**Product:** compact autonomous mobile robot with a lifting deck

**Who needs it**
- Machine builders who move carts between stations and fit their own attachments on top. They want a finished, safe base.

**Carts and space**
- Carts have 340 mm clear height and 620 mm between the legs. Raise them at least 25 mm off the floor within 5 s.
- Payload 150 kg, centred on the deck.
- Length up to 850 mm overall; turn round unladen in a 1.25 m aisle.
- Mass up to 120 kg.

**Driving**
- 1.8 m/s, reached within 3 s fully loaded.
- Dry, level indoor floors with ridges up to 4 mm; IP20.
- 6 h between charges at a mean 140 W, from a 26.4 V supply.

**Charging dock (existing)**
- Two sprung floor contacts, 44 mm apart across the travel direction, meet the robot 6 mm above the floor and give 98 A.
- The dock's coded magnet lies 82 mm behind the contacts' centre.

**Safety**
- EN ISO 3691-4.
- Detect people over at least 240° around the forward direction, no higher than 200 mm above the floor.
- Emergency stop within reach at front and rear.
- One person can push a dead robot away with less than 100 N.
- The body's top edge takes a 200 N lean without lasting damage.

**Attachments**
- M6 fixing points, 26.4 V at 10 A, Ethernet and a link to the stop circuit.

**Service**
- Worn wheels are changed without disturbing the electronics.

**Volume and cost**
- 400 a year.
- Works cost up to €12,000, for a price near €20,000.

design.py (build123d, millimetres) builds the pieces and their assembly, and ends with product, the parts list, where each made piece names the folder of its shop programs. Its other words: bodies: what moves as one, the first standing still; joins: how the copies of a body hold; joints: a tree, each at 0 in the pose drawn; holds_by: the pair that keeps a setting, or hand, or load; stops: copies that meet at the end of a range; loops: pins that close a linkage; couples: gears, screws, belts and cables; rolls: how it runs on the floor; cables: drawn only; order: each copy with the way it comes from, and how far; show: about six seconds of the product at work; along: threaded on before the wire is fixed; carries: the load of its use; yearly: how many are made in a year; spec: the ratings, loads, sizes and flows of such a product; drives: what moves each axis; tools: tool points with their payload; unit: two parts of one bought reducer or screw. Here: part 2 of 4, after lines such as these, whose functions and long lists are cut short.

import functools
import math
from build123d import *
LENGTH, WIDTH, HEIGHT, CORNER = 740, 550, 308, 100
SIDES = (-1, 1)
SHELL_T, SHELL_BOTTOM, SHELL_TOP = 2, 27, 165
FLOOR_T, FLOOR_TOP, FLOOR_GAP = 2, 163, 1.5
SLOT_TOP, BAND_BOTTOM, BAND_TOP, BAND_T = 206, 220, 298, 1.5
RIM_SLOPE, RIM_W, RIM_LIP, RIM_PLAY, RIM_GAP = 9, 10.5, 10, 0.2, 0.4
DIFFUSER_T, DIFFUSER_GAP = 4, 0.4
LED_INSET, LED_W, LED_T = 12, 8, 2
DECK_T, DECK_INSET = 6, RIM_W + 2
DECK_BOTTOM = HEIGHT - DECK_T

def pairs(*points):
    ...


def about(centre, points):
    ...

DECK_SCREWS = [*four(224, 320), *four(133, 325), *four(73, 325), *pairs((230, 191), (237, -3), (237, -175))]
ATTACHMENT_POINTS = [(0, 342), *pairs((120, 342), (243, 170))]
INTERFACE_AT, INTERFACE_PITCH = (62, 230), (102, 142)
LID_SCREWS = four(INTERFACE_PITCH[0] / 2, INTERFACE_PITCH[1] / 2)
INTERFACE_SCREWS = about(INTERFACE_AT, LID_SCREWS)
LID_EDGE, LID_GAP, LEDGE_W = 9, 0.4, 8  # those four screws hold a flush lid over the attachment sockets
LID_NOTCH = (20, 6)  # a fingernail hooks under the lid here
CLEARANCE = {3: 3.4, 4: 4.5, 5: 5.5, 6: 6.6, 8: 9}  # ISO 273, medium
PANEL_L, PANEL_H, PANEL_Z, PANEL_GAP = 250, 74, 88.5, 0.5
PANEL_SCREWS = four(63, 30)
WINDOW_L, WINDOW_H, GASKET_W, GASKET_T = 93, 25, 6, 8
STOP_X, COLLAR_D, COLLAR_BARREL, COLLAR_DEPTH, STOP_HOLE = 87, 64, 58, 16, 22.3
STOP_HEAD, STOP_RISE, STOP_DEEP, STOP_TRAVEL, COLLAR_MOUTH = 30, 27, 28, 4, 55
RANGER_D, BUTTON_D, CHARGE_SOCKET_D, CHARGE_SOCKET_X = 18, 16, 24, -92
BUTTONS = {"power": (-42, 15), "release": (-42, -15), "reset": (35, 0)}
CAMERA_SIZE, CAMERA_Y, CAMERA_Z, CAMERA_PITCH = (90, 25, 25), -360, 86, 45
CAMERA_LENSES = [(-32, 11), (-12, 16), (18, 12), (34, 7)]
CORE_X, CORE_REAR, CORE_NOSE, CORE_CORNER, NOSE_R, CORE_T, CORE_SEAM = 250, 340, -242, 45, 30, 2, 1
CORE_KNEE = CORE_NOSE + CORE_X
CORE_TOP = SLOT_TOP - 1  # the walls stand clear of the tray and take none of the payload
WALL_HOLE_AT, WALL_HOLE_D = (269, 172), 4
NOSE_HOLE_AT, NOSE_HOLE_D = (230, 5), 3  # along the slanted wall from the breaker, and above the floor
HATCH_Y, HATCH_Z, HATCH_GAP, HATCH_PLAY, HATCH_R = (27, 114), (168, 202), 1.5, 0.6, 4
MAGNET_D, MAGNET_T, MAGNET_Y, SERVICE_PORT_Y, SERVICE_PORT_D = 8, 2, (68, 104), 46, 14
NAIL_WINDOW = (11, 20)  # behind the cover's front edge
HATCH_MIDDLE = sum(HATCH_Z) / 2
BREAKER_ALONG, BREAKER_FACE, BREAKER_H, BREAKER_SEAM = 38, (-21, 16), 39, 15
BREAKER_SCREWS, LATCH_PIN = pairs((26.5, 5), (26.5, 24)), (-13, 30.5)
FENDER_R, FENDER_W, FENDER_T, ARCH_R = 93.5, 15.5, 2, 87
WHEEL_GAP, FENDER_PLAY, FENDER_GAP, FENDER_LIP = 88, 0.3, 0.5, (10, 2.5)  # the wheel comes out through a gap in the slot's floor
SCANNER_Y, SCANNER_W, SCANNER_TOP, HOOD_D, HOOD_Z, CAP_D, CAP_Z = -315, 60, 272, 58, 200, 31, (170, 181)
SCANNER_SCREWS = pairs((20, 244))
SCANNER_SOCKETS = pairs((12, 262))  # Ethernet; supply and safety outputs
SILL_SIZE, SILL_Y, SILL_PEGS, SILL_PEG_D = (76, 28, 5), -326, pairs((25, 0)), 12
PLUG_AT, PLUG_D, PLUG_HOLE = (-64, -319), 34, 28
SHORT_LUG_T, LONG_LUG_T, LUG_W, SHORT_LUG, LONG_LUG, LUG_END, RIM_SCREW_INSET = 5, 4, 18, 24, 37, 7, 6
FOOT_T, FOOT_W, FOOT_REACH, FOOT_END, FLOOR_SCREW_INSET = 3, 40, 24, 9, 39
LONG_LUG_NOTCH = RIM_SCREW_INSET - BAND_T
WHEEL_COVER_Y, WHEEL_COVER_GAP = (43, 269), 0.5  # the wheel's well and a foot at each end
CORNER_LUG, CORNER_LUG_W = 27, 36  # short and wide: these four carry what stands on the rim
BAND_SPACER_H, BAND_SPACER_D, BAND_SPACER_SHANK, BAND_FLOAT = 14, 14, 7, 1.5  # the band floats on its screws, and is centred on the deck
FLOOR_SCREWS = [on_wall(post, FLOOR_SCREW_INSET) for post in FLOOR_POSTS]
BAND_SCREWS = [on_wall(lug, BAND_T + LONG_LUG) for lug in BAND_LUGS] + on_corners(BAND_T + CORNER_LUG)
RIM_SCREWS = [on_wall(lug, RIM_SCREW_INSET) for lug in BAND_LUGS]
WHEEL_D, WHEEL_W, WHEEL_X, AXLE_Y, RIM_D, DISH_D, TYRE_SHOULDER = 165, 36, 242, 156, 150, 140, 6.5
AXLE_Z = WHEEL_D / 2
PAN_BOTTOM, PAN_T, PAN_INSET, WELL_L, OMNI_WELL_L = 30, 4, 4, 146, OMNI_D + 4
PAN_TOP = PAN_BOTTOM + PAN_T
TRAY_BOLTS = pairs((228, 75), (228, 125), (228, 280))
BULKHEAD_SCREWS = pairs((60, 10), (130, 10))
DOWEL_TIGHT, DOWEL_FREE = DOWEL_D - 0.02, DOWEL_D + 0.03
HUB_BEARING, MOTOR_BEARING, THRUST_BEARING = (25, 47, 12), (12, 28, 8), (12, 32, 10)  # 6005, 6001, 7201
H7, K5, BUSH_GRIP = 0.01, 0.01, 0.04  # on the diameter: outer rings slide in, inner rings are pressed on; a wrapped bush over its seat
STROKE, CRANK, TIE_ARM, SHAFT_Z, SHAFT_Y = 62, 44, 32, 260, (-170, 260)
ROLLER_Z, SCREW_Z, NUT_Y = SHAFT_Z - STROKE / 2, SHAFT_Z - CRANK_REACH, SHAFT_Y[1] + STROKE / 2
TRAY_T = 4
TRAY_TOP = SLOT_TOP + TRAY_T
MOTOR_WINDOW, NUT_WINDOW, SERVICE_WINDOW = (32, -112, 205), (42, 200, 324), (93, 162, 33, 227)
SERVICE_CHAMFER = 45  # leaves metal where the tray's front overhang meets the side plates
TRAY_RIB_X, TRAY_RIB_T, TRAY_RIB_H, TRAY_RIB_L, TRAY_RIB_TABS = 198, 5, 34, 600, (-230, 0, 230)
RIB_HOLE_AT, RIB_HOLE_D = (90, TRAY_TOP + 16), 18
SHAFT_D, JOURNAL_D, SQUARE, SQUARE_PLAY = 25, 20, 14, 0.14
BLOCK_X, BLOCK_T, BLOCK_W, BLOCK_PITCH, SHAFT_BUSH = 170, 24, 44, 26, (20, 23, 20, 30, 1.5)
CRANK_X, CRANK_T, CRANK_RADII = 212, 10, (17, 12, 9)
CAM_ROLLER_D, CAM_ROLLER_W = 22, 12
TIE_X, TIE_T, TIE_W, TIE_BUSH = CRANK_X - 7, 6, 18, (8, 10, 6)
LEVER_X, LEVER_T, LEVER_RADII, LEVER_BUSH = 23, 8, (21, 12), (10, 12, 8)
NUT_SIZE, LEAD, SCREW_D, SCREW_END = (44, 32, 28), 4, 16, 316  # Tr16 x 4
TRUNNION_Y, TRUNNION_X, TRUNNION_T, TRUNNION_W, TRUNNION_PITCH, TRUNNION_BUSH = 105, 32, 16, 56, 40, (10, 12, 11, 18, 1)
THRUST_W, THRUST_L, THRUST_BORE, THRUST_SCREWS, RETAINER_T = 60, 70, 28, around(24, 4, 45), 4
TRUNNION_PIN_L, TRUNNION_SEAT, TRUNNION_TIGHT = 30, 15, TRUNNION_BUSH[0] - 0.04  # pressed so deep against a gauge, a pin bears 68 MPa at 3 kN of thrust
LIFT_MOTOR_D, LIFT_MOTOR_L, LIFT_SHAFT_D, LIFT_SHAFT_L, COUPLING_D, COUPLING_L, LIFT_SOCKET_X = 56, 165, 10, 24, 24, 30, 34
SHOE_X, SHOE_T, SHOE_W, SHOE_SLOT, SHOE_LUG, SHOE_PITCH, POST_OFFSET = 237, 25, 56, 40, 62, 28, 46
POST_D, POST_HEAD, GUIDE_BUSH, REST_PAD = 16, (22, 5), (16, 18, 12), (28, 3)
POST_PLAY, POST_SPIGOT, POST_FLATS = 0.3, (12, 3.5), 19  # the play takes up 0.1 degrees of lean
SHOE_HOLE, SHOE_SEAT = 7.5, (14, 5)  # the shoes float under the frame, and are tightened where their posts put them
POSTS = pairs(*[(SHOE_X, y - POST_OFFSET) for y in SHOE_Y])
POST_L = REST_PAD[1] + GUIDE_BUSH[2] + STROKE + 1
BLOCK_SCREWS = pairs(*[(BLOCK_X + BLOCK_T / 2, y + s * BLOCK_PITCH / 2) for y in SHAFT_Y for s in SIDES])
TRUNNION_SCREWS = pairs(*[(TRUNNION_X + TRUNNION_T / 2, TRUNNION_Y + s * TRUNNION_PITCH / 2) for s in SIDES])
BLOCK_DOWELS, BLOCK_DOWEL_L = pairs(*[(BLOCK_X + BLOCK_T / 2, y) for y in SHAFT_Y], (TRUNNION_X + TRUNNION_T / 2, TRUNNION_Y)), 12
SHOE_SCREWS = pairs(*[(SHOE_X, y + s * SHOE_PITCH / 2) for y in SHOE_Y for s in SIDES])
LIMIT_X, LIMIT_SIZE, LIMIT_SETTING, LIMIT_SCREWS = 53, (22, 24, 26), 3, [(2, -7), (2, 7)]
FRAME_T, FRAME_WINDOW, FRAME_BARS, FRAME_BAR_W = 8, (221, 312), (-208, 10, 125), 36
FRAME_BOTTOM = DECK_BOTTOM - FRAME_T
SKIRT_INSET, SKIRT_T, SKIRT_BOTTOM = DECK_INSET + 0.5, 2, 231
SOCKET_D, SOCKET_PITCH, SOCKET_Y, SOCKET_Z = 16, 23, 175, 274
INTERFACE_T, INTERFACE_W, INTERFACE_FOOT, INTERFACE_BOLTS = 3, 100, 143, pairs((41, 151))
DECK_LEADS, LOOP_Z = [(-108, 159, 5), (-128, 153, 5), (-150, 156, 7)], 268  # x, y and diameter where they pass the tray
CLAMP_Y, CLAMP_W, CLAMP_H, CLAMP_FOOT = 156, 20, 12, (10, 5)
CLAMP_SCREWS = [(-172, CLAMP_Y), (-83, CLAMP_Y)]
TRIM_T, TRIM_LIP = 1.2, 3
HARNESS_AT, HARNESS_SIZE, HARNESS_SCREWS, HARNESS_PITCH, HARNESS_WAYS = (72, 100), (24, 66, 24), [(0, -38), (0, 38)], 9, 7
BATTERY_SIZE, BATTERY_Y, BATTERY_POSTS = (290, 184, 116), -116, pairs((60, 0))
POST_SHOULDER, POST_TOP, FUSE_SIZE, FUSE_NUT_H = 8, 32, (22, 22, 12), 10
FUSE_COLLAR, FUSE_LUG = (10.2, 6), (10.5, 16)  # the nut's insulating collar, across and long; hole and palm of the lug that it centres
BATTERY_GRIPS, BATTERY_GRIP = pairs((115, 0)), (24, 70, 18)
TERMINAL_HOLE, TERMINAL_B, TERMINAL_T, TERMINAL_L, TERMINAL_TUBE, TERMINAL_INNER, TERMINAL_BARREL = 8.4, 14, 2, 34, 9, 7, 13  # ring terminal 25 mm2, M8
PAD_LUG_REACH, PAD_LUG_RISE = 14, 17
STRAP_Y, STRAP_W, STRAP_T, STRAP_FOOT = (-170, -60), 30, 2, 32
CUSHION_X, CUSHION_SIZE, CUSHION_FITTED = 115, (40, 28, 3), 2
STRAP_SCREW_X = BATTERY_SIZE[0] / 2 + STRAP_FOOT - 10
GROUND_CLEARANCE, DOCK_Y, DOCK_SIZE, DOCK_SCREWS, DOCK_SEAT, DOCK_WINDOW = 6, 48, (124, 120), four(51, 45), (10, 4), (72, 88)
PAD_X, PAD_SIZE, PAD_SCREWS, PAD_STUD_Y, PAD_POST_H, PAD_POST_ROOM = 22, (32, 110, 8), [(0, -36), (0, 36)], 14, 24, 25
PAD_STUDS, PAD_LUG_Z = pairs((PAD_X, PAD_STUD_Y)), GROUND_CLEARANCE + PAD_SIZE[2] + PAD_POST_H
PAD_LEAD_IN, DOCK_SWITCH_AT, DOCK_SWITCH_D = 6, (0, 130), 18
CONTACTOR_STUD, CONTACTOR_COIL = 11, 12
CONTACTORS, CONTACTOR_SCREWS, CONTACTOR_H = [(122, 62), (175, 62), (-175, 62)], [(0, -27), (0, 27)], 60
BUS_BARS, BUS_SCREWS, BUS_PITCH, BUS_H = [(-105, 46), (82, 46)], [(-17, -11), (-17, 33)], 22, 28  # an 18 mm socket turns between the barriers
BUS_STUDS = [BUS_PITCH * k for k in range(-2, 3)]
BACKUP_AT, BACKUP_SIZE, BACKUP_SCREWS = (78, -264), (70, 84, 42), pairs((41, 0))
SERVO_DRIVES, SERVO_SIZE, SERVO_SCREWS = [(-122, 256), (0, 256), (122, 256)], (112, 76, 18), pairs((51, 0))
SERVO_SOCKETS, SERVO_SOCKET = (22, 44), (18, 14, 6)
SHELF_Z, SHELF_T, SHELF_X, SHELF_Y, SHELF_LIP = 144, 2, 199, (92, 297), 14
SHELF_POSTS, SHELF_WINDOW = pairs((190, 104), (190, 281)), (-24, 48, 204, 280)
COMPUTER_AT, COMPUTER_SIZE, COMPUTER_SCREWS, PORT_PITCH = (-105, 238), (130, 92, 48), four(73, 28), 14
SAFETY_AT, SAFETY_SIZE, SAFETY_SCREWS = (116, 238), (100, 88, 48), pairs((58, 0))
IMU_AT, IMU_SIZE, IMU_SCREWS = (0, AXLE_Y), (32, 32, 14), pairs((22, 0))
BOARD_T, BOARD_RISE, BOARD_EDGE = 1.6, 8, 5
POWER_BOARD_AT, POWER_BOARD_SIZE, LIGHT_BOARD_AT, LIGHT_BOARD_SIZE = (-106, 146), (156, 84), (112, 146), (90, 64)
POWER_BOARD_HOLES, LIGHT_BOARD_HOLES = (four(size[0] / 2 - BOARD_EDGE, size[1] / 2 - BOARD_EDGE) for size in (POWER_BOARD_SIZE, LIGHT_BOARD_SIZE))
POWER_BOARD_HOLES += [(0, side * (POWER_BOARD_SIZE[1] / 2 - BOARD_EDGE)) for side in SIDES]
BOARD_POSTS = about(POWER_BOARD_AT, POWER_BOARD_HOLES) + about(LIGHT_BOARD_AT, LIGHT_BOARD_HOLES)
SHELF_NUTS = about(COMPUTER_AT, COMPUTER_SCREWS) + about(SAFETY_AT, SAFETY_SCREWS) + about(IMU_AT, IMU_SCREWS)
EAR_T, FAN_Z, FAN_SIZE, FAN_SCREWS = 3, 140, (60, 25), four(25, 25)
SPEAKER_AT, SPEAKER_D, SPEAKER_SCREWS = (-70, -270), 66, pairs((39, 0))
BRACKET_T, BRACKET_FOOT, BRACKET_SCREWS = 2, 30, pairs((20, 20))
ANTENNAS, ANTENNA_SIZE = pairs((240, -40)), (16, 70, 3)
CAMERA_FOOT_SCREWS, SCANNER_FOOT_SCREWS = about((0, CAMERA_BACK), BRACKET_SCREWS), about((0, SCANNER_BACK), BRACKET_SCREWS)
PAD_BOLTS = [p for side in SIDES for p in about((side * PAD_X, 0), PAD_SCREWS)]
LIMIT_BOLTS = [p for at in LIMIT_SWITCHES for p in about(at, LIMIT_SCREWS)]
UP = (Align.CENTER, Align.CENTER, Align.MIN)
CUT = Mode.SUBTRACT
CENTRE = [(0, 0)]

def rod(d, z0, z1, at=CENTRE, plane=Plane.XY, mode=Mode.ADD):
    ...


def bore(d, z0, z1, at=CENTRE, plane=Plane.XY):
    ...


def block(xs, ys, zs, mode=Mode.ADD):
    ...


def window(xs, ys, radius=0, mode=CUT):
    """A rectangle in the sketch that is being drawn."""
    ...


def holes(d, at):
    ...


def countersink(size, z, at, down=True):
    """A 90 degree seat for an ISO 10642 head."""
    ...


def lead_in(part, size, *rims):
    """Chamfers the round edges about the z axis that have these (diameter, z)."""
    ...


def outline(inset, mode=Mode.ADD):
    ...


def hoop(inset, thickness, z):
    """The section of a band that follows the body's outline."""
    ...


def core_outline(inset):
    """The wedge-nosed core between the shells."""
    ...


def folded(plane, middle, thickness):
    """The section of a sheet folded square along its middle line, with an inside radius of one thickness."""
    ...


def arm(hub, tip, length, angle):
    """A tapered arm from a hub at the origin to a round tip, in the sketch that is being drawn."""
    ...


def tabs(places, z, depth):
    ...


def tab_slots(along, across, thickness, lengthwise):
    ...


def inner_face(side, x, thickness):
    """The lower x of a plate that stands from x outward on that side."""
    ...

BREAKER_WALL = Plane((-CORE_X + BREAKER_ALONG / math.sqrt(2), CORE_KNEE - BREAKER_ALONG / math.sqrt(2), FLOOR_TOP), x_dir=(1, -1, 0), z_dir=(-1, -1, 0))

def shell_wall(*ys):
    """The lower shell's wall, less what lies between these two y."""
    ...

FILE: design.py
def make_rear_lower_shell():
    return shell_wall(-LENGTH, WHEEL_COVER_Y[1] + WHEEL_COVER_GAP)


def make_wheel_cover():
    """Closes the lower shell beside a drive wheel; with it off, fender and wheel come out sideways."""
    with BuildPart() as cover:
        with BuildSketch():
            window(WHEEL_COVER_Y, (SHELL_BOTTOM, SHELL_TOP), mode=Mode.ADD)
        extrude(amount=SHELL_T)
    return cover.part


def make_lug(reach, thickness, thread, notch=False):
    """Welded with its square end, at x = 0, to a shell."""
    with BuildPart() as lug:
        with BuildSketch():
            Polygon((0, -LUG_W / 2), (reach / 2, -LUG_W / 2), (reach, -LUG_END), (reach, LUG_END), (reach / 2, LUG_W / 2), (0, LUG_W / 2), align=None)
            with Locations((reach, 0)):
                Circle(LUG_END)
            holes(thread, [(reach, 0)])
            if notch:
                SlotCenterToCenter(2 * LONG_LUG_NOTCH, CLEARANCE[4], mode=CUT)  # the rim's screw passes
        extrude(amount=thickness)
    return lug.part


def make_short_lug():
    return make_lug(SHORT_LUG, SHORT_LUG_T, 5)


def make_long_lug():
    return make_lug(LONG_LUG, LONG_LUG_T, 4, notch=True)


def make_corner_lug():
    radius = CORNER - BAND_T
    with BuildPart() as lug:
        with BuildSketch() as face:
            window((0, CORNER_LUG + BAND_SPACER_D / 2 + 2), (-CORNER_LUG_W / 2, CORNER_LUG_W / 2), mode=Mode.ADD)
            fillet(face.vertices().group_by(Axis.X)[-1], LUG_END)
            with Locations((radius, 0)):
                Circle(radius, mode=Mode.INTERSECT)
            holes(4, [(CORNER_LUG, 0)])
        extrude(amount=LONG_LUG_T)
    return lug.part


def make_shell_foot():
    """Welded flush with the shell's lower edge; it lies under the pan, so that the shell comes off downward."""
    with BuildPart() as foot:
        with BuildSketch() as face:
            window((0, FOOT_REACH + FOOT_END), (-FOOT_W / 2, FOOT_W / 2), mode=Mode.ADD)
            fillet(face.vertices().group_by(Axis.X)[-1], FOOT_END)
            holes(CLEARANCE[4], [(FOOT_REACH, 0)])
        extrude(amount=FOOT_T)
        countersink(4, 0, [(FOOT_REACH, 0)], down=False)
    return foot.part


def panel_blank():
    SlotOverall(PANEL_L, PANEL_H)
    holes(CLEARANCE[5], PANEL_SCREWS)
    holes(COLLAR_BARREL + 0.4, [(STOP_X, 0)])


def make_front_panel():
    with BuildPart() as panel:
        with BuildSketch():
            panel_blank()
            SlotOverall(WINDOW_L, WINDOW_H, mode=CUT)
        extrude(amount=-SHELL_T)
    return panel.part


def make_rear_panel():
    with BuildPart() as panel:
        with BuildSketch():
            panel_blank()
            for x, d in ((0, RANGER_D), (CHARGE_SOCKET_X, CHARGE_SOCKET_D)):
                holes(d + 0.4, [(x, 0)])
            holes(BUTTON_D + 0.4, BUTTONS.values())
        extrude(amount=-SHELL_T)
    return panel.part


def make_camera_gasket():
    """The dark tunnel between the front panel's window and the camera; it keeps out light, and seals nothing."""
    with BuildPart() as gasket:
        with BuildSketch():
            SlotOverall(WINDOW_L + 2 * GASKET_W, WINDOW_H + 2 * GASKET_W)
            SlotOverall(WINDOW_L, WINDOW_H, mode=CUT)
        extrude(amount=GASKET_T)
    return gasket.part


def floor_blank(end):
    """The slot's floor ahead of the wheels (-1) or behind them (1), in the sketch that is being drawn."""
    outline(SHELL_T + FLOOR_GAP)
    add(core_outline(CORE_T + 1), mode=CUT)
    window((-WIDTH, WIDTH), (AXLE_Y + end * WHEEL_GAP / 2, -end * LENGTH))


def make_slot_floor():
    with BuildPart() as floor:
        with BuildSketch():
            floor_blank(-1)
            holes(CLEARANCE[4], [p for p in FLOOR_SCREWS if p[1] < 0])
            holes(SILL_PEG_D + 0.4, about((0, SILL_Y), SILL_PEGS))
            holes(PLUG_HOLE, [PLUG_AT])
        extrude(amount=FLOOR_T)
    return floor.part


def make_rear_slot_floor():
    screws = [p for p in FLOOR_SCREWS if p[1] > 0]
    with BuildPart() as floor:
        with BuildSketch():
            floor_blank(1)
            for x, y in screws:
                window((x - 12, x + 12), (y - 10, CORE_REAR), 3, Mode.ADD)
            holes(CLEARANCE[4], screws)
        extrude(amount=FLOOR_T)
    return floor.part


def make_front_core_wall():
    seam = CORE_X - CORE_SEAM * math.sqrt(2) - CORE_KNEE
    with BuildPart() as wall:
        with BuildSketch(Plane.XY.offset(FLOOR_TOP)):
            add(core_outline(0))
            add(core_outline(CORE_T), mode=CUT)
            Polygon((0, seam + 2 * CORE_KNEE), (-LENGTH, seam + 2 * CORE_KNEE - LENGTH), (LENGTH, seam + 2 * CORE_KNEE - LENGTH), align=None, mode=Mode.INTERSECT)
        extrude(amount=CORE_TOP - FLOOR_TOP)
        with BuildSketch(BREAKER_WALL):
            window(BREAKER_FACE, (-1, BREAKER_H), mode=Mode.ADD)
            with Locations(*BREAKER_SCREWS):
                Circle(CLEARANCE[3] / 2)
        extrude(amount=-CORE_T, mode=CUT)
        with BuildPart(mode=Mode.PRIVATE) as hole:
            rod(NOSE_HOLE_D, -CORE_T, 0, [NOSE_HOLE_AT], BREAKER_WALL)
            mirror(about=Plane.YZ)
        add(hole.part, mode=CUT)
    return wall.part


def make_rear_core_wall():
    with BuildPart() as wall:
        with BuildSketch(Plane.XY.offset(FLOOR_TOP)):
            add(core_outline(0))
            add(core_outline(CORE_T), mode=CUT)
            window((-WIDTH, WIDTH), (-LENGTH, CORE_KNEE + 1.5 * CORE_SEAM))
        extrude(amount=CORE_TOP - FLOOR_TOP)
        bore(2 * ARCH_R, -WIDTH, WIDTH, [(AXLE_Y, AXLE_Z)], Plane.YZ)
        bore(WALL_HOLE_D, -WIDTH, WIDTH, [WALL_HOLE_AT], Plane.YZ)
        with BuildSketch(Plane.YZ):
            window(HATCH_Y, HATCH_Z, HATCH_R, Mode.ADD)
        extrude(amount=-WIDTH, mode=CUT)
    return wall.part


def make_service_plate():
    with BuildPart() as plate:
        with BuildSketch():
            window((HATCH_Y[0] - 8, HATCH_Y[1] + 8), (FLOOR_TOP + 1, CORE_TOP), 2, Mode.ADD)
            holes(MAGNET_D + 0.2, [(y, HATCH_MIDDLE) for y in MAGNET_Y])
            holes(SERVICE_PORT_D + 0.2, [(SERVICE_PORT_Y, HATCH_MIDDLE)])
            with Locations((HATCH_Y[0] + 2 * HATCH_GAP, HATCH_MIDDLE)):
                RectangleRounded(*NAIL_WINDOW, 2, mode=CUT)
        extrude(amount=CORE_T)
    return plate.part


def make_service_cover():
    with BuildPart() as cover:
        with BuildSketch():
            window((HATCH_Y[0] + 2 * HATCH_GAP, HATCH_Y[1] - HATCH_GAP), (HATCH_Z[0] + HATCH_PLAY, HATCH_Z[1] - HATCH_PLAY), HATCH_R, Mode.ADD)
        extrude(amount=CORE_T)
    return cover.part


def make_fender():
    """The hump over a drive wheel; the axle is its z axis, and z = 0 lies on the core wall. It slides onto the floors' ends, and the wheel cover shuts it in."""
    top, edge, half = FLOOR_TOP - AXLE_Z, WIDTH / 2 - SHELL_T - FENDER_GAP - CORE_X, WHEEL_GAP / 2 - FENDER_PLAY
    lip, web = top - FLOOR_T - FENDER_PLAY, WHEEL_GAP / 2 - 2 * FENDER_T
    with BuildPart() as fender:
        rod(2 * FENDER_R, 0, FENDER_W)
        bore(2 * (FENDER_R - 2 * FENDER_T), 0, FENDER_W - FENDER_T)
        block((-FENDER_R, FENDER_R), (-FENDER_R, top), (0, FENDER_W), CUT)
        block((-half, half), (top - FLOOR_T, top), (FENDER_W - FENDER_T, edge))
        for side in SIDES:
            block((side * web, side * half), (lip, top), (0, edge))
            block((side * web, side * (web + FENDER_LIP[0])), (lip - FENDER_LIP[1], lip), (0, edge))
    return fender.part


def make_scanner_sill():
    with BuildPart() as sill:
        Box(*SILL_SIZE, align=UP)
        chamfer(sill.faces().sort_by(Axis.Z)[-1].edges(), 2.5)
        rod(SILL_PEG_D, -FLOOR_T, 0, SILL_PEGS)
    return sill.part


def make_light_diffuser():
    with BuildPart() as diffuser:
        extrude(hoop(0, DIFFUSER_T, SLOT_TOP), BAND_BOTTOM - DIFFUSER_GAP - SLOT_TOP)  # the band never bears on it
        block((-DIFFUSER_GAP / 2, DIFFUSER_GAP / 2), (0, LENGTH), (SLOT_TOP, BAND_BOTTOM), CUT)  # butt joint at the rear
    return diffuser.part


def make_led_strip():
    with BuildPart() as strip:
        extrude(hoop(LED_INSET, LED_W, TRAY_TOP), LED_T)
    return strip.part


def make_upper_band():
    with BuildPart() as band:
        extrude(hoop(0, BAND_T, BAND_BOTTOM), BAND_TOP - BAND_BOTTOM)
    return band.part


RIM_SECTION = [(0, BAND_TOP), (RIM_SLOPE, HEIGHT), (RIM_W, HEIGHT), (RIM_W, BAND_TOP - RIM_LIP), (BAND_T + RIM_PLAY, BAND_TOP - RIM_LIP), (BAND_T + RIM_PLAY, BAND_TOP)]


def make_rim():
    with BuildPart() as rim:
        with BuildSketch(Plane.XY.offset(BAND_TOP)):
            outline(0)
        with BuildSketch(Plane.XY.offset(HEIGHT)):
            outline(RIM_SLOPE)
        loft(ruled=True)
        with BuildSketch(Plane.XY.offset(BAND_TOP)):
            outline(BAND_T + RIM_PLAY)
        extrude(amount=-RIM_LIP)
        with BuildSketch():
            outline(RIM_W)
            window((-RIM_GAP / 2, RIM_GAP / 2), (0, LENGTH), mode=Mode.ADD)  # butt joint at the rear
        extrude(amount=HEIGHT, mode=CUT)
        bore(4, BAND_TOP - RIM_LIP, BAND_TOP - 1, RIM_SCREWS)
    return rim.part


# Lift

def service_window(grown=0):
    inner, outer, front, rear = SERVICE_WINDOW
    with BuildSketch(mode=Mode.PRIVATE) as opening:
        Polygon((inner, front), (outer - SERVICE_CHAMFER, front), (outer, front + SERVICE_CHAMFER), (outer, rear), (inner, rear), align=None)
        fillet(opening.vertices(), 15)
        if grown:
            offset(amount=grown)
    return opening.sketch


def make_upper_tray():
    with BuildPart() as tray:
        with BuildSketch():
            outline(DIFFUSER_T + 0.1)
            for half, start, end in (MOTOR_WINDOW, NUT_WINDOW):
                window((-half, half), (start, end), 4)
            add(service_window(), mode=CUT)
            mirror(service_window(), about=Plane.YZ, mode=CUT)
            for side in SIDES:
                for y in TRAY_RIB_TABS:
                    tab_slots(y, inner_face(side, TRAY_RIB_X, TRAY_RIB_T), TRAY_RIB_T, True)
            holes(HOOD_D + 1, [(0, SCANNER_Y)])
            holes(CLEARANCE[8], TRAY_BOLTS)
            holes(POST_SPIGOT[0], POSTS)
            holes(CLEARANCE[6], BLOCK_SCREWS + TRUNNION_SCREWS)
            holes(DOWEL_FREE, BLOCK_DOWELS)
            holes(CLEARANCE[4], BULKHEAD_SCREWS)
            holes(BAND_SPACER_SHANK, BAND_SCREWS)
            holes(4, SCANNER_FOOT_SCREWS + CLAMP_SCREWS + about(HARNESS_AT, HARNESS_SCREWS))
            holes(3, LIMIT_BOLTS)
        extrude(amount=TRAY_T)
    return tray.part


def make_tray_rib():
    end, top = TRAY_RIB_L / 2, TRAY_TOP + TRAY_RIB_H
    with BuildPart() as rib:
        with BuildSketch():
            Polygon((-end, TRAY_TOP), (end, TRAY_TOP), (end, TRAY_TOP + 12), (end - 50, top), (50 - end, top), (-end, TRAY_TOP + 12), align=None)
            tabs(TRAY_RIB_TABS, TRAY_TOP, TRAY_T)
            holes(RIB_HOLE_D, [RIB_HOLE_AT])
        extrude(amount=TRAY_RIB_T)
    return rib.part


def make_bearing_block():
    foot = TRAY_TOP - SHAFT_Z
    with BuildPart() as housing:
        with BuildSketch():
            Circle(BLOCK_W / 2)
            window((-BLOCK_W / 2, BLOCK_W / 2), (foot, 0), mode=Mode.ADD)
            holes(SHAFT_BUSH[1], CENTRE)
        extrude(amount=BLOCK_T)
        lead_in(housing, SHAFT_BUSH[4], (SHAFT_BUSH[1], BLOCK_T))  # clears the bend of the bush's flange
        bore(6, -foot - 15.5, -foot, pairs((BLOCK_PITCH / 2, BLOCK_T / 2)), Plane.XZ)
        bore(DOWEL_TIGHT, -foot - BLOCK_DOWEL_L + TRAY_T - 1, -foot, [(0, BLOCK_T / 2)], Plane.XZ)
    return housing.part


def make_trunnion_block():
    foot = TRAY_TOP - SCREW_Z
    with BuildPart() as housing:
        with BuildSketch() as face:
            window((-TRUNNION_W / 2, TRUNNION_W / 2), (foot, 14), mode=Mode.ADD)
            fillet(face.vertices().group_by(Axis.Y)[-1], 12)
            holes(TRUNNION_BUSH[1], CENTRE)
        extrude(amount=TRUNNION_T)
        lead_in(housing, TRUNNION_BUSH[4], (TRUNNION_BUSH[1], TRUNNION_T))
        bore(6, -foot - 15.5, -foot, pairs((TRUNNION_PITCH / 2, TRUNNION_T / 2)), Plane.XZ)
        bore(DOWEL_TIGHT, -foot - BLOCK_DOWEL_L + TRAY_T - 1, -foot, [(0, TRUNNION_T / 2)], Plane.XZ)
    return housing.part


def make_cross_shaft(squares=True):
    shoulder, end, journal = BLOCK_X - SHAFT_BUSH[4] - 0.2, CRANK_X + CRANK_T - 0.4, JOURNAL_D - 0.05
    with BuildPart() as shaft:
        rod(SHAFT_D, -shoulder, shoulder)
        rod(journal, -end, end)
        lead_in(shaft, 0.6, (journal, end), (journal, -end))
        for z0, z1, thread in ((CRANK_X, end, end - 16), (-end, -CRANK_X, -end)):
            bore(6, thread, thread + 16)
            if squares:
                with BuildSketch(Plane.XY.offset(z0)):
                    Circle(JOURNAL_D)
                    Rectangle(SQUARE - SQUARE_PLAY, SQUARE - SQUARE_PLAY, mode=CUT)
                extrude(amount=z1 - z0, mode=CUT)
    return shaft.part


def make_drive_lever():
    with BuildPart() as lever:
        with BuildSketch():
            arm(*LEVER_RADII, CRANK, -90)
            holes(SHAFT_D + 0.2, CENTRE)
            holes(LEVER_BUSH[1], [(0, -CRANK)])
        extrude(amount=LEVER_T)
    return lever.part


def make_bell_crank():
    hub, roller, tie = CRANK_RADII
    with BuildPart() as crank:
        with BuildSketch():
            arm(hub, roller, CRANK, 180)
            arm(hub, tie, TIE_ARM, 90)
            Rectangle(SQUARE, SQUARE, mode=CUT)
            holes(10, [(-CRANK, 0)])
            holes(6, [(0, TIE_ARM)])
        extrude(amount=CRANK_T)
    return crank.part


def make_tie_rod():
    with BuildPart() as tie:
        with BuildSketch():
            SlotCenterToCenter(SHAFT_Y[1] - SHAFT_Y[0], TIE_W)
            holes(TIE_BUSH[1], pairs(((SHAFT_Y[1] - SHAFT_Y[0]) / 2, 0)))
        extrude(amount=TIE_T)
    return tie.part


def make_thrust_housing():
    """Swivels about its x axis; the motor sits on its lower end, the bearing pair in its upper."""
    end = THRUST_L / 2
    with BuildPart() as housing:
        Box(THRUST_W, THRUST_W, THRUST_L)
        bore(THRUST_BORE, -end, end)
        bore(THRUST_BEARING[1] + H7, end - 2 * THRUST_BEARING[2], end)
        lead_in(housing, 0.5, (THRUST_BEARING[1] + H7, end), (THRUST_BORE, -end))
        bore(CLEARANCE[5], -end, end, THRUST_SCREWS)
        bore(TRUNNION_TIGHT, -THRUST_W / 2, THRUST_W / 2, plane=Plane.YZ)
        bore(10, 0, THRUST_W, [(0, -16)], Plane.XZ)  # the key reaches the coupling's screw
    return housing.part


def make_bearing_retainer():
    with BuildPart() as retainer:
        with BuildSketch():
            RectangleRounded(THRUST_W - 8, THRUST_W - 8, 8)
            holes(THRUST_BORE - 2, CENTRE)
            holes(CLEARANCE[5], THRUST_SCREWS)
        extrude(amount=RETAINER_T)
    return retainer.part


def make_guide_post():
    """Its spigot sits in a reamed hole of the tray; a spanner holds its head."""
    d, spigot, foot, top = POST_D - POST_PLAY, POST_SPIGOT[0] - 0.03, -POST_SPIGOT[1], POST_L + POST_HEAD[1]
    with BuildPart() as post:
        rod(spigot, foot, 0)
        rod(d, 0, POST_L)
        rod(POST_HEAD[0], POST_L, top)
        lead_in(post, 0.5, (spigot, foot), (d, 0), (POST_HEAD[0], top))
        bore(8, foot, foot + 20)
        for side in SIDES:
            block((side * POST_FLATS / 2, side * POST_HEAD[0]), (-POST_HEAD[0], POST_HEAD[0]), (POST_L, top), CUT)
    return post.part


def make_lift_shoe():
    """Its origin is the middle of the roller's slot."""
    bottom, top = TRAY_TOP + REST_PAD[1] - ROLLER_Z, FRAME_BOTTOM - ROLLER_Z
    lug = bottom + GUIDE_BUSH[2]
    with BuildPart() as shoe:
        with BuildSketch() as face:
            Polygon((-SHOE_LUG, bottom), (SHOE_W / 2, bottom), (SHOE_W / 2, top), (-SHOE_W / 2, top), (-SHOE_W / 2, lug), (-SHOE_LUG, lug), align=None)
            fillet(face.vertices().sort_by_distance((-SHOE_W / 2, lug, 0))[0], 6)
            SlotOverall(SHOE_SLOT, CAM_ROLLER_D + 0.1, mode=CUT)
        extrude(amount=SHOE_T)
        bore(GUIDE_BUSH[1], -lug, -bottom, [(-POST_OFFSET, SHOE_T / 2)], Plane.XZ)
        bore(6, -top, 15.5 - top, pairs((SHOE_PITCH / 2, SHOE_T / 2)), Plane.XZ)
    return shoe.part


def make_lift_frame(seats=True):
    half, reach = FRAME_WINDOW
    edges = [-reach, *(y + s * FRAME_BAR_W / 2 for y in FRAME_BARS for s in SIDES), reach]
    with BuildPart() as frame:
        with BuildSketch():
            outline(SKIRT_INSET + SKIRT_T)
            for start, end in zip(edges[::2], edges[1::2]):
                window((-half, half), (start, end), 30)
            with Locations(INTERFACE_AT):
                Rectangle(*[p + 2 * (LID_EDGE + LEDGE_W) for p in INTERFACE_PITCH])
                RectangleRounded(*[p - 2 * LEDGE_W for p in INTERFACE_PITCH], 8, mode=CUT)
                with Locations((0, INTERFACE_PITCH[1] / 2 + LID_EDGE - LID_NOTCH[0])):
                    RectangleRounded(LID_NOTCH[0], 2 * LID_NOTCH[0], 4, mode=CUT)  # under the lid's notch
            with Locations(*[(x - math.copysign(8, x), y) for x, y in TRAY_BOLTS]):
                SlotCenterToCenter(16, 16, mode=CUT)  # the upper body's screws come out through the frame
            holes(9, BULKHEAD_SCREWS)
            holes(4, INTERFACE_SCREWS + about((INTERFACE_AT[0], 0), INTERFACE_BOLTS))
            holes(5, DECK_SCREWS)
            holes(6, ATTACHMENT_POINTS)
            holes(SHOE_HOLE, SHOE_SCREWS)
        extrude(amount=FRAME_T)
        if seats:
            bore(SHOE_SEAT[0], FRAME_T - SHOE_SEAT[1], FRAME_T, SHOE_SCREWS)
    return frame.part


def make_deck_skirt():
    with BuildPart() as skirt:
        extrude(hoop(SKIRT_INSET, SKIRT_T, SKIRT_BOTTOM), DECK_BOTTOM - SKIRT_BOTTOM)
        block((-RIM_GAP / 2, RIM_GAP / 2), (0, LENGTH), (SKIRT_BOTTOM, DECK_BOTTOM), CUT)  # butt joint at the rear
    return skirt.part


def lid_outline(edge, mode=Mode.ADD):
    RectangleRounded(*[p + 2 * edge for p in INTERFACE_PITCH], edge, mode=mode)


def make_interface_lid():
    """Comes off for an attachment, whose plugs go down through the opening."""
    with BuildPart() as lid:
        with BuildSketch():
            lid_outline(LID_EDGE)
            holes(CLEARANCE[4], LID_SCREWS)
            with Locations((0, INTERFACE_PITCH[1] / 2 + LID_EDGE)):
                SlotOverall(LID_NOTCH[0], 2 * LID_NOTCH[1], mode=CUT)
        extrude(amount=DECK_T)
        countersink(4, DECK_T, LID_SCREWS)
    return lid.part


def make_deck():
    with BuildPart() as deck:
        with BuildSketch():
            outline(DECK_INSET)
            with Locations(INTERFACE_AT):
                lid_outline(LID_EDGE + LID_GAP, CUT)
        extrude(amount=DECK_T)
        for size, at in ((5, DECK_SCREWS), (6, ATTACHMENT_POINTS)):
            bore(CLEARANCE[size], 0, DECK_T, at)
            countersink(size, DECK_T, at)
    return deck.part


def make_interface_bracket():
    """Hangs under the lift frame, at z = 0."""
    t, level_with_sockets = INTERFACE_T, SOCKET_Z - FRAME_BOTTOM
    with BuildPart() as bracket:
        extrude(folded(Plane.YZ, [(INTERFACE_FOOT, -t / 2), (SOCKET_Y - t / 2, -t / 2), (SOCKET_Y - t / 2, level_with_sockets - 13)], t), INTERFACE_W / 2, both=True)
        bore(CLEARANCE[4], -t, 0, INTERFACE_BOLTS)
        bore(SOCKET_D + 0.4, -SOCKET_Y, t - SOCKET_Y, [(k * SOCKET_PITCH, level_with_sockets) for k in (-1, 0, 1)], Plane.XZ)
    return bracket.part


def make_cable_clamp():
    """Bridges a window of the tray, and grips the fixed ends of the deck's loops."""
    (left, _), (right, _) = CLAMP_SCREWS
    half = CLAMP_FOOT[0] / 2
    with BuildPart() as clamp:
        with BuildSketch():
            window((left - half, right + half), (CLAMP_Y - CLAMP_W / 2, CLAMP_Y + CLAMP_W / 2), 3, Mode.ADD)
            holes(CLEARANCE[4], CLAMP_SCREWS)
            for x, y, d in DECK_LEADS:
                holes(d, [(x, y)])
                window((x - 0.4 * d, x + 0.4 * d), (y, y + math.copysign(CLAMP_W, y - CLAMP_Y)))
        extrude(amount=CLAMP_H)
        block((left + half, right - half), (CLAMP_Y - CLAMP_W, CLAMP_Y + CLAMP_W), (0, CLAMP_FOOT[1]), CUT)
    return clamp.part


def harness_way(k):
    return (k - (HARNESS_WAYS - 1) / 2) * HARNESS_PITCH


def make_harness_block():
    """The upper body's leads plug in on top, and the base's at the side that faces the tray's left window."""
    width, _, height = HARNESS_SIZE
    with BuildPart() as harness:
        Box(*HARNESS_SIZE, align=UP)
        ears(HARNESS_SIZE, HARNESS_SCREWS)
        bore(7, height - 4, height, [(0, harness_way(k)) for k in range(HARNESS_WAYS)])
        bore(7, width / 2 - 4, width / 2, [(harness_way(k), height / 2) for k in range(HARNESS_WAYS)], Plane.YZ)
    return harness.part


def make_edge_trim(opening, thickness):
    """A rubber channel round the edge of an opening in a sheet."""
    with BuildPart() as trim:
        for z in (-TRIM_T, thickness):
            extrude(opening(TRIM_LIP).moved(Pos(0, 0, z)), TRIM_T)
        extrude(opening(0), thickness)
        extrude(opening(-TRIM_T), 2 * thickness, both=True, mode=CUT)
    return trim.part


def make_lift_motor():
    """Gearbox, motor, brake and encoder in a row; the flange lies on z = 0."""
    with BuildPart() as motor:
        rod(LIFT_MOTOR_D, -45, 0)
        rod(LIFT_MOTOR_D - 2, -120, -45)
        rod(LIFT_MOTOR_D - 6, -LIFT_MOTOR_L, -120)
        rod(THRUST_BORE - 0.04, 0, 2)
        lead_in(motor, 0.6, (LIFT_MOTOR_D, -45), (LIFT_MOTOR_D - 6, -LIFT_MOTOR_L))
        block((-LIFT_SOCKET_X, 0), (-22, -8), (-36, -8))  # keyed sockets: motor; encoder and brake
        bore(LIFT_SHAFT_D + 0.1, -20, 2)
        bore(5, -10, 0, THRUST_SCREWS)
    return motor.part


def flat_for_coupling(z0, z1, mode):
    block((-LIFT_SHAFT_D, LIFT_SHAFT_D), (LIFT_SHAFT_D / 2 - 1, LIFT_SHAFT_D / 2 + 1), (z0, z1), mode)


def make_lift_motor_shaft():
    with BuildPart() as shaft:
        rod(LIFT_SHAFT_D, -19.9, LIFT_SHAFT_L)
        flat_for_coupling(6, LIFT_SHAFT_L, CUT)
    return shaft.part


def make_coupling():
    with BuildPart() as coupling:
        rod(COUPLING_D, 0, COUPLING_L)
        with BuildSketch():
            Circle(LIFT_SHAFT_D / 2)
            window((-LIFT_SHAFT_D, LIFT_SHAFT_D), (LIFT_SHAFT_D / 2 - 1, LIFT_SHAFT_D))
        extrude(amount=COUPLING_L, mode=CUT)
        block((0, COUPLING_D), (-0.5, 0.5), (0, COUPLING_L), CUT)
    return coupling.part


def make_lead_screw():
    """In the thrust housing's coordinates; the thread is drawn plain."""
    shoulder = THRUST_L / 2
    neck = shoulder - 2 * THRUST_BEARING[2] - 8
    with BuildPart() as screw:
        rod(SCREW_D, shoulder, SCREW_END - TRUNNION_Y)
        rod(THRUST_BEARING[0], neck, shoulder)
        rod(THRUST_BEARING[0] + K5, neck + 9, shoulder)
        rod(LIFT_SHAFT_D, neck - 16, neck)
        lead_in(screw, 1.5, (SCREW_D, SCREW_END - TRUNNION_Y))
        flat_for_coupling(neck - 16, neck, CUT)
    return screw.part


def make_lead_nut():
    width, length, height = NUT_SIZE
    with BuildPart() as nut:
        Box(width, height, length)
        chamfer(nut.edges().filter_by(Axis.X), 4)
        bore(SCREW_D + 0.1, -length, length)
        bore(8, -width / 2, width / 2, plane=Plane.YZ)  # tapped right through, so that the pins seat on their shoulders
    return nut.part


def make_cam_roller():
    with BuildPart() as roller:
        rod(CAM_ROLLER_D, 0.6, 0.6 + CAM_ROLLER_W)
        lead_in(roller, 0.4, (CAM_ROLLER_D, 0.6), (CAM_ROLLER_D, 0.6 + CAM_ROLLER_W))
        bore(14.1, 0, 1 + CAM_ROLLER_W)
    return roller.part


def make_cam_stud():
    with BuildPart() as stud:
        rod(10, -CRANK_T, 0)
        rod(14, 0, 0.6 + CAM_ROLLER_W)
        hex_socket(5, 0.6 + CAM_ROLLER_W, 4)
    return stud.part

def make_limit_switch():
    with BuildPart() as switch:
        Box(*LIMIT_SIZE, align=UP)
        fillet(switch.edges().filter_by(Axis.Z), 2)
        with BuildSketch():
            with Locations(*LIMIT_SCREWS):
                SlotCenterToCenter(LIMIT_SETTING, CLEARANCE[3], rotation=90)
        extrude(amount=LIMIT_SIZE[2], mode=CUT)
    return switch.part


# Supply and controls

def make_battery():
    with BuildPart() as battery:
        Box(*BATTERY_SIZE, align=UP)
        fillet(battery.edges().filter_by(Axis.Y).group_by(Axis.Z)[-1], 5)
        rod(22, BATTERY_SIZE[2], BATTERY_SIZE[2] + POST_SHOULDER, BATTERY_POSTS)
        rod(8, BATTERY_SIZE[2], BATTERY_SIZE[2] + POST_TOP, BATTERY_POSTS)
        block((18, 36), (-8, 8), (BATTERY_SIZE[2], BATTERY_SIZE[2] + 12))  # socket of the management board
        with Locations(*[(x, y, BATTERY_SIZE[2] - BATTERY_GRIP[2]) for x, y in BATTERY_GRIPS]):
            Box(*BATTERY_GRIP, align=UP, mode=CUT)  # recessed grips
    return battery.part


def make_main_fuse():
    with BuildPart() as fuse:
        Box(*FUSE_SIZE, align=UP)
        fillet(fuse.edges().filter_by(Axis.Z), 2)
        bore(8.2, 0, FUSE_SIZE[2])
        bore(FUSE_LUG[0], FUSE_SIZE[2] - FUSE_COLLAR[1], FUSE_SIZE[2])
    return fuse.part


def make_fuse_nut():
    """Its collar passes through the lug into the fuse, and keeps the fused side off the post."""
    with BuildPart() as nut:
        add(make_nut(8, 13, FUSE_NUT_H))
        rod(FUSE_LUG[1], 0, 2)
        rod(FUSE_COLLAR[0], -FUSE_COLLAR[1], 0)
        bore(8, 0, 2)
        bore(8.2, -FUSE_COLLAR[1], 0)
    return nut.part


def make_battery_lug(hole=TERMINAL_HOLE, palm=TERMINAL_B):
    end = TERMINAL_L - TERMINAL_B / 2
    with BuildPart() as lug:
        with BuildSketch():
            Circle(palm / 2)
            with Locations((palm / 4, 0)):
                Rectangle(palm / 2 + 0.2, palm)
            Circle(hole / 2, mode=Mode.SUBTRACT)
        extrude(amount=TERMINAL_T)
        with BuildSketch(Plane.YZ.offset(palm / 2)):  # the flat palm opens into the tube
            with Locations((0, TERMINAL_T / 2)):
                RectangleRounded(palm, TERMINAL_T, 0.2 * TERMINAL_T)
        with BuildSketch(Plane.YZ.offset(end - TERMINAL_BARREL)):
            with Locations((0, TERMINAL_TUBE / 2)):
                RectangleRounded(TERMINAL_TUBE, TERMINAL_TUBE, TERMINAL_TUBE / 2 - 0.02)  # as good as round
        loft()
        with BuildSketch(Plane.YZ.offset(end - TERMINAL_BARREL)):
            with Locations((0, TERMINAL_TUBE / 2)):
                Circle(TERMINAL_TUBE / 2)
        extrude(amount=TERMINAL_BARREL)
        with BuildSketch(Plane.YZ.offset(end)):
            with Locations((0, TERMINAL_TUBE / 2)):
                Circle(TERMINAL_INNER / 2)
        extrude(amount=-TERMINAL_BARREL, mode=Mode.SUBTRACT)
        with Locations((end - TERMINAL_BARREL + 1.3, 0, TERMINAL_TUBE)):
            Cylinder(0.8, TERMINAL_TUBE, mode=Mode.SUBTRACT)  # to see that the wire is home
    return lug.part


def make_pad_lug():
    """Its cable leaves upward."""
    top = TERMINAL_T + PAD_LUG_RISE
    with BuildPart() as lug:
        rod(TERMINAL_B, 0, TERMINAL_T)
        block((-TERMINAL_TUBE / 2 - 0.5, TERMINAL_TUBE / 2 + 0.5), (0, PAD_LUG_REACH + 2), (0, TERMINAL_T))
        rod(TERMINAL_TUBE, TERMINAL_T, top, [(0, PAD_LUG_REACH)])
        bore(TERMINAL_INNER, top - TERMINAL_BARREL, top, [(0, PAD_LUG_REACH)])
        bore(TERMINAL_HOLE, 0, TERMINAL_T)
    return lug.part


def make_battery_cushion():
    with BuildPart() as cushion:
        Box(*CUSHION_SIZE, align=UP)
    return cushion.part


def make_battery_strap():
    x, top, t = BATTERY_SIZE[0] / 2 + STRAP_T / 2 + 0.5, BATTERY_SIZE[2] + CUSHION_FITTED + STRAP_T / 2, STRAP_T
    end = BATTERY_SIZE[0] / 2 + STRAP_FOOT
    with BuildPart() as strap:
        extrude(folded(Plane.XZ, [(-end, t / 2), (-x, t / 2), (-x, top), (x, top), (x, t / 2), (end, t / 2)], t), STRAP_W / 2, both=True)
        bore(CLEARANCE[4], 0, t, pairs((STRAP_SCREW_X, 0)))
    return strap.part


def make_charge_block():
    """Its top, at z = 0, lies against the pan."""
    depth = PAN_BOTTOM - GROUND_CLEARANCE - PAD_SIZE[2]
    with BuildPart() as holder:
        with BuildSketch():
            RectangleRounded(*DOCK_SIZE, 10)
        extrude(amount=-depth)
        bore(CLEARANCE[4], -depth, 0, DOCK_SCREWS)
        bore(CLEARANCE[5], -depth, 0, PAD_BOLTS)
        bore(PAD_POST_ROOM, -depth, 0, PAD_STUDS)  # the terminal posts stand free of the plastic, with room for a socket
        bore(DOCK_SEAT[0], -depth, DOCK_SEAT[1] - depth, DOCK_SCREWS)
    return holder.part


def make_charge_pad(ramps=True):
    with BuildPart() as pad:
        with BuildSketch():
            RectangleRounded(*PAD_SIZE[:2], 6)
            holes(CLEARANCE[5], PAD_SCREWS)
            holes(CLEARANCE[8], [(0, PAD_STUD_Y)])
        extrude(amount=PAD_SIZE[2])
        if ramps:
            with BuildSketch(Plane.YZ):  # both ends ride up onto the dock's sprung contacts
                with Locations(*pairs((PAD_SIZE[1] / 2, 0))):
                    RegularPolygon(PAD_LEAD_IN, 4)
            extrude(amount=PAD_SIZE[0], both=True, mode=CUT)
        countersink(8, 0, [(0, PAD_STUD_Y)], down=False)
        countersink(5, 0, PAD_SCREWS, down=False)
    return pad.part


def ears(size, screws):
    """The foot plate of a bought unit, with holes for M4 screws."""
    half, reach = (max(s / 2, *(abs(p[k]) + 5 for p in screws)) for k, s in enumerate(size[:2]))
    block((-half, half), (-reach, reach), (0, EAR_T))
    bore(CLEARANCE[4], 0, EAR_T, screws)


def make_contactor():
    with BuildPart() as contactor:
        rod(40, 0, CONTACTOR_H - 10)
        lead_in(contactor, 2, (40, CONTACTOR_H - 10))
        ears((24, 40), CONTACTOR_SCREWS)
        rod(10, 0, CONTACTOR_H, [(0, -CONTACTOR_STUD), (0, CONTACTOR_STUD)])
        block((CONTACTOR_COIL - 4, CONTACTOR_COIL + 4), (-4, 4), (0, CONTACTOR_H))  # coil socket
    return contactor.part


def make_bus_bar(fuses=0):
    """A barrier stands between its studs. The last studs of the plus bar are fed through fuses from a rail beside them."""
    half, base, reach = len(BUS_STUDS) * BUS_PITCH / 2, BUS_H - 12, 40 if fuses else 11
    with BuildPart() as bar:
        block((-11, reach), (-half, half), (0, base))
        for y in BUS_STUDS[len(BUS_STUDS) - fuses:]:
            block((11, 24), (y - 6, y + 6), (0, BUS_H - 4))
            rod(8, 0, BUS_H, [(31, y)])
        for y in BUS_STUDS[1:]:
            block((-11, reach), (y - BUS_PITCH / 2 - 1, y - BUS_PITCH / 2 + 1), (0, BUS_H))
        for x, y in BUS_SCREWS:
            block((x - 5, 0), (y - 6, y + 6), (0, EAR_T))
        bore(CLEARANCE[4], 0, EAR_T, BUS_SCREWS)
        rod(8, 0, BUS_H, [(0, y) for y in BUS_STUDS])
    return bar.part


def make_backup_battery():
    with BuildPart() as backup:
        Box(*BACKUP_SIZE, align=UP)
        fillet(backup.edges().filter_by(Axis.Z), 4)
        ears(BACKUP_SIZE, BACKUP_SCREWS)
        block((-8, 8), (-4, 4), (BACKUP_SIZE[2] - 6, BACKUP_SIZE[2]), CUT)  # keyed socket
    return backup.part


def make_servo_drive():
    length, width, height = SERVO_SIZE
    with BuildPart() as drive:
        Box(length - 20, width, height, align=UP)
        chamfer(drive.faces().sort_by(Axis.Z)[-1].edges(), 1.5)
        ears(SERVO_SIZE, SERVO_SCREWS)
        with Locations((0, 0, height)), GridLocations(*SERVO_SOCKETS, 4, 2):
            Box(*SERVO_SOCKET, align=UP)  # keyed sockets
    return drive.part


def make_computer():
    length, width, height = COMPUTER_SIZE
    with BuildPart() as computer:
        Box(length, width, height, align=UP)
        with Locations((0, 0, height)), GridLocations(0, 8, 1, 11):
            Box(length, 5, 20, mode=CUT)  # cooling fins
        ears(COMPUTER_SIZE, COMPUTER_SCREWS)
        with Locations((0, 0, height / 2)), GridLocations(length, PORT_PITCH, 2, 6):
            Box(4, 11, 28)  # two sockets each
    return computer.part


def make_safety_controller():
    length, width, height = SAFETY_SIZE
    with BuildPart() as controller:
        Box(length, width, height, align=UP)
        with Locations((0, 0, height)), GridLocations(0, width / 4, 1, 3):
            Box(length, 0.8, 3, mode=CUT)  # between its four modules
        ears(SAFETY_SIZE, SAFETY_SCREWS)
        with Locations((0, 0, height / 2)), GridLocations(length, width / 4, 2, 4):
            Box(4, 18, 28)  # two keyed terminal plugs each
    return controller.part


def make_inertial_unit():
    with BuildPart() as unit:
        Box(*IMU_SIZE, align=UP)
        fillet(unit.edges().filter_by(Axis.Z), 3)
        ears(IMU_SIZE, IMU_SCREWS)
    return unit.part


def shelf_window(grown=0):
    left, right, front, rear = SHELF_WINDOW
    with BuildSketch(mode=Mode.PRIVATE) as opening:
        window((left - grown, right + grown), (front - grown, rear + grown), 10 + grown, Mode.ADD)
    return opening.sketch


def make_electronics_tray():
    (front, rear), t = SHELF_Y, SHELF_T
    with BuildPart() as tray:
        extrude(folded(Plane.YZ, [(front + t / 2, -SHELF_LIP), (front + t / 2, t / 2), (rear - t / 2, t / 2), (rear - t / 2, -SHELF_LIP)], t), SHELF_X, both=True)
        extrude(shelf_window(), t, mode=CUT)
        bore(CLEARANCE[4], 0, t, SHELF_POSTS)
        bore(5.4, 0, t, SHELF_NUTS)
        bore(4.2, 0, t, BOARD_POSTS)
    return tray.part


def make_board(size, mounting):
    with BuildPart() as board:
        with BuildSketch():
            Rectangle(*size)
            holes(3.2, mounting)
        extrude(amount=BOARD_T)
    return board.part


def make_power_board():
    return make_board(POWER_BOARD_SIZE, POWER_BOARD_HOLES)


def make_light_board():
    return make_board(LIGHT_BOARD_SIZE, LIGHT_BOARD_HOLES)


def make_bracket(height, width, screws):
    """An angle whose upright face lies at y = 0, with its foot toward +y."""
    t = BRACKET_T
    with BuildPart() as bracket:
        extrude(folded(Plane.YZ, [(t / 2, height), (t / 2, t / 2), (BRACKET_FOOT, t / 2)], t), width / 2, both=True)
        bore(CLEARANCE[4], 0, t, BRACKET_SCREWS)
        bore(CLEARANCE[3], -t, 0, screws, Plane.XZ)
    return bracket.part


def make_camera_bracket():
    return make_bracket(CAMERA_Z - PAN_TOP + 10, 60, pairs((CAMERA_PITCH / 2, CAMERA_Z - PAN_TOP)))


def make_scanner_bracket():
    return make_bracket(SCANNER_SCREWS[0][1] - TRAY_TOP + 8, SCANNER_W, [(x, z - TRAY_TOP) for x, z in SCANNER_SCREWS])


def make_camera_case():
    length, height, depth = CAMERA_SIZE
    with BuildPart() as case:
        with BuildSketch():
            SlotOverall(length, height)
        extrude(amount=-depth)
        fillet(case.faces().sort_by(Axis.Z)[-1].edges(), 1)
        with BuildSketch():
            SlotOverall(length - 4, height - 4)
        extrude(amount=-2.5, mode=CUT)
        bore(3, -depth, 6 - depth, pairs((CAMERA_PITCH / 2, 0)))
    return case.part


def make_camera_face():
    with BuildPart() as face:
        with BuildSketch(Plane.XY.offset(-0.5)):
            SlotOverall(CAMERA_SIZE[0] - 4, CAMERA_SIZE[1] - 4)
        extrude(amount=-2)
        for x, d in CAMERA_LENSES:
            bore(d, -1.7, 0, [(x, 0)])
            rod(d / 2, -1.7, -1, [(x, 0)])
    return face.part


def make_scanner():
    """Hangs upside down, with its conical window in the slot."""
    with BuildPart() as scanner:
        block((-SCANNER_W / 2, SCANNER_W / 2), (-SCANNER_W / 2, SCANNER_W / 2), (TRAY_TOP, SCANNER_TOP))
        fillet(scanner.edges().filter_by(Axis.Z), 4)
        rod(HOOD_D, HOOD_Z, TRAY_TOP)
        with Locations((0, 0, CAP_Z[1])):
            Cone(CAP_D / 2, HOOD_D / 2 - 1, HOOD_Z - CAP_Z[1], align=UP)
        rod(CAP_D, *CAP_Z)
        lead_in(scanner, 1, (CAP_D, CAP_Z[0]))
        bore(3, -SCANNER_W / 2, 6 - SCANNER_W / 2, SCANNER_SCREWS, Plane.XZ)
        rod(12, -SCANNER_W / 2 - 10, 0, SCANNER_SOCKETS, Plane.XZ)  # M12 sockets
    return scanner.part


def make_breaker():
    """Its face lies flush in the core wall, at z = 0."""
    with BuildPart() as breaker:
        block((-32, 32), (1, BREAKER_H - 2), (-40, -CORE_T))
        block((BREAKER_FACE[0] + 0.8, BREAKER_FACE[1] - 0.8), (1, BREAKER_H - 2), (-CORE_T, 0))
        for y in (5.5, 25):
            block((-10, 4), (y - 3, y + 3), (-6, 0), CUT)  # the lockout's padlock hooks in here
        block(BREAKER_FACE, (BREAKER_SEAM - 0.3, BREAKER_SEAM + 0.3), (-0.6, 0), CUT)  # between its two poles
        rod(10, -48, -40, pairs((14, 19)))
        bore(3, -CORE_T - 8, -CORE_T, BREAKER_SCREWS)
        bore(4, -8, 0, [LATCH_PIN])
    return breaker.part


def make_breaker_latch():
    with BuildPart() as latch:
        block((-16, -5), (23, 34), (0, 7))
        fillet(latch.edges().filter_by(Axis.Y).group_by(Axis.Z)[-1], 3.5)
        rod(4.08, -7, 0, [LATCH_PIN])
    return latch.part


def make_stop_collar():
    floor = -COLLAR_DEPTH
    with BuildPart() as collar:
        with BuildSketch(Plane.XZ) as section:
            Polygon((STOP_HOLE / 2, floor - 2), (COLLAR_BARREL / 2 - 8, floor - 2), (COLLAR_BARREL / 2, -7), (COLLAR_BARREL / 2, 0), (COLLAR_D / 2, 0), (COLLAR_D / 2, 2.5),
                    (COLLAR_MOUTH / 2, 2.5), (COLLAR_MOUTH / 2 - 1.5, -6), (COLLAR_BARREL / 2 - 9, floor), (STOP_HOLE / 2, floor), align=None)
            fillet(section.vertices().group_by(Axis.Y)[-1], 1.5)
        revolve(axis=Axis.Z)
    return collar.part


def make_stop_body():
    with BuildPart() as body:
        rod(STOP_HEAD - 0.5, 0, 9)
        fillet(body.faces().sort_by(Axis.Z)[-1].edges(), 1.2)
        rod(22, -16, 0)
        block((-7.5, 7.5), (-7.5, 7.5), (-STOP_DEEP, -16))  # two contacts and their keyed socket
        bore(18.3, 7 - STOP_TRAVEL, 9)
    return body.part


def make_stop_head():
    with BuildPart() as head:
        rod(STOP_HEAD, STOP_RISE - 9, STOP_RISE)
        fillet(head.faces().sort_by(Axis.Z)[-1].edges(), 5)
        with Locations((0, 0, STOP_RISE - 13)):
            Cone(11, STOP_HEAD / 2 - 1, 4, align=UP)
        rod(18.2, 7, STOP_RISE - 13)
    return head.part


@functools.cache
def make_panel_unit(d, depth, hollow=0):
    """A socket, button or sensor in a threaded barrel; its bezel seats on the panel at z = 0."""
    with BuildPart() as unit:
        rod(d, -depth, 0)
        rod(d + 3, 0, 2.5)
        lead_in(unit, 0.8, (d + 3, 2.5))
        bore(d - 4, -hollow, 2.5) if hollow else bore(d - 4, 2, 2.5)
    return unit.part


def make_service_port():
    with BuildPart() as port:
        rod(SERVICE_PORT_D, 0, 16)
        block((-4, 4), (-4, 4), (0, 10), CUT)
    return port.part


def make_hole_plug():
    with BuildPart() as plug:
        rod(PLUG_D, 0, 1.2)
        lead_in(plug, 0.8, (PLUG_D, 1.2))
        rod(PLUG_HOLE - 0.1, -FLOOR_T, 0)
        with Locations((0, 0, -6)):
            Cone(PLUG_HOLE / 2 - 0.6, PLUG_HOLE / 2 + 0.35, 6 - FLOOR_T, align=UP)
        bore(PLUG_HOLE - 2.4, -6, 0)
    return plug.part


def make_fan():
    width, depth = FAN_SIZE
    with BuildPart() as fan:
        with BuildSketch():
            RectangleRounded(width, width, 4)
            holes(width - 3, CENTRE)
            holes(CLEARANCE[4], FAN_SCREWS)
        extrude(amount=depth)
        rod(26, 1, depth - 1)
        with Locations((0, 0, depth / 2)), PolarLocations(20.5, 7):
            Box(17.5, 1.2, 18, rotation=(35, 0, 0))
        with BuildSketch(Plane.XY, Plane.XY.offset(depth - 1.5)):  # a finger guard in each face
            for d in (50, 38):
                Circle(d / 2)
                holes(d - 3, CENTRE)
            Rectangle(width - 1, 2)
            Rectangle(2, width - 1)
        extrude(amount=1.5)
    return fan.part


def make_speaker():
    with BuildPart() as speaker:
        ears((20, 20), SPEAKER_SCREWS)
        rod(SPEAKER_D, 0, EAR_T)
        with Locations((0, 0, EAR_T)):
            Cone(SPEAKER_D / 2 - 2, 16, 12, align=UP)
        rod(36, 15, 28)
        Cone(SPEAKER_D / 2 - 5, 10, 10, align=UP, mode=CUT)
    return speaker.part


def make_antenna():
    with BuildPart() as antenna:
        Box(*ANTENNA_SIZE, align=UP)
        fillet(antenna.edges().filter_by(Axis.Z), 2)
    return antenna.part


def make_grommet(hole, panel, lip):
    with BuildPart() as grommet:
        rod(hole + 2 * lip, -2, 0)
        rod(hole, 0, panel)
        rod(hole + 6, panel, panel + 2)
        bore(hole - 4, -2, panel + 2)
    return grommet.part


# Fasteners

def hex_socket(across, top, depth):
    for_key = across / math.sqrt(3)
    with BuildSketch(Plane.XY.offset(top), mode=Mode.PRIVATE) as socket:
        RegularPolygon(for_key, 6)
    extrude(socket.sketch, -depth, mode=CUT)


CAP_HEADS = {3: (5.5, 2.5), 4: (7, 3), 5: (8.5, 4), 6: (10, 5), 8: (13, 6)}
BUTTON_HEADS = {3: (5.7, 2), 4: (7.6, 2.5), 5: (9.5, 3), 6: (10.5, 4), 8: (14, 5)}
WASHERS = {6: (6.4, 12, 1.6), 8: (8.4, 16, 1.6)}  # ISO 7089
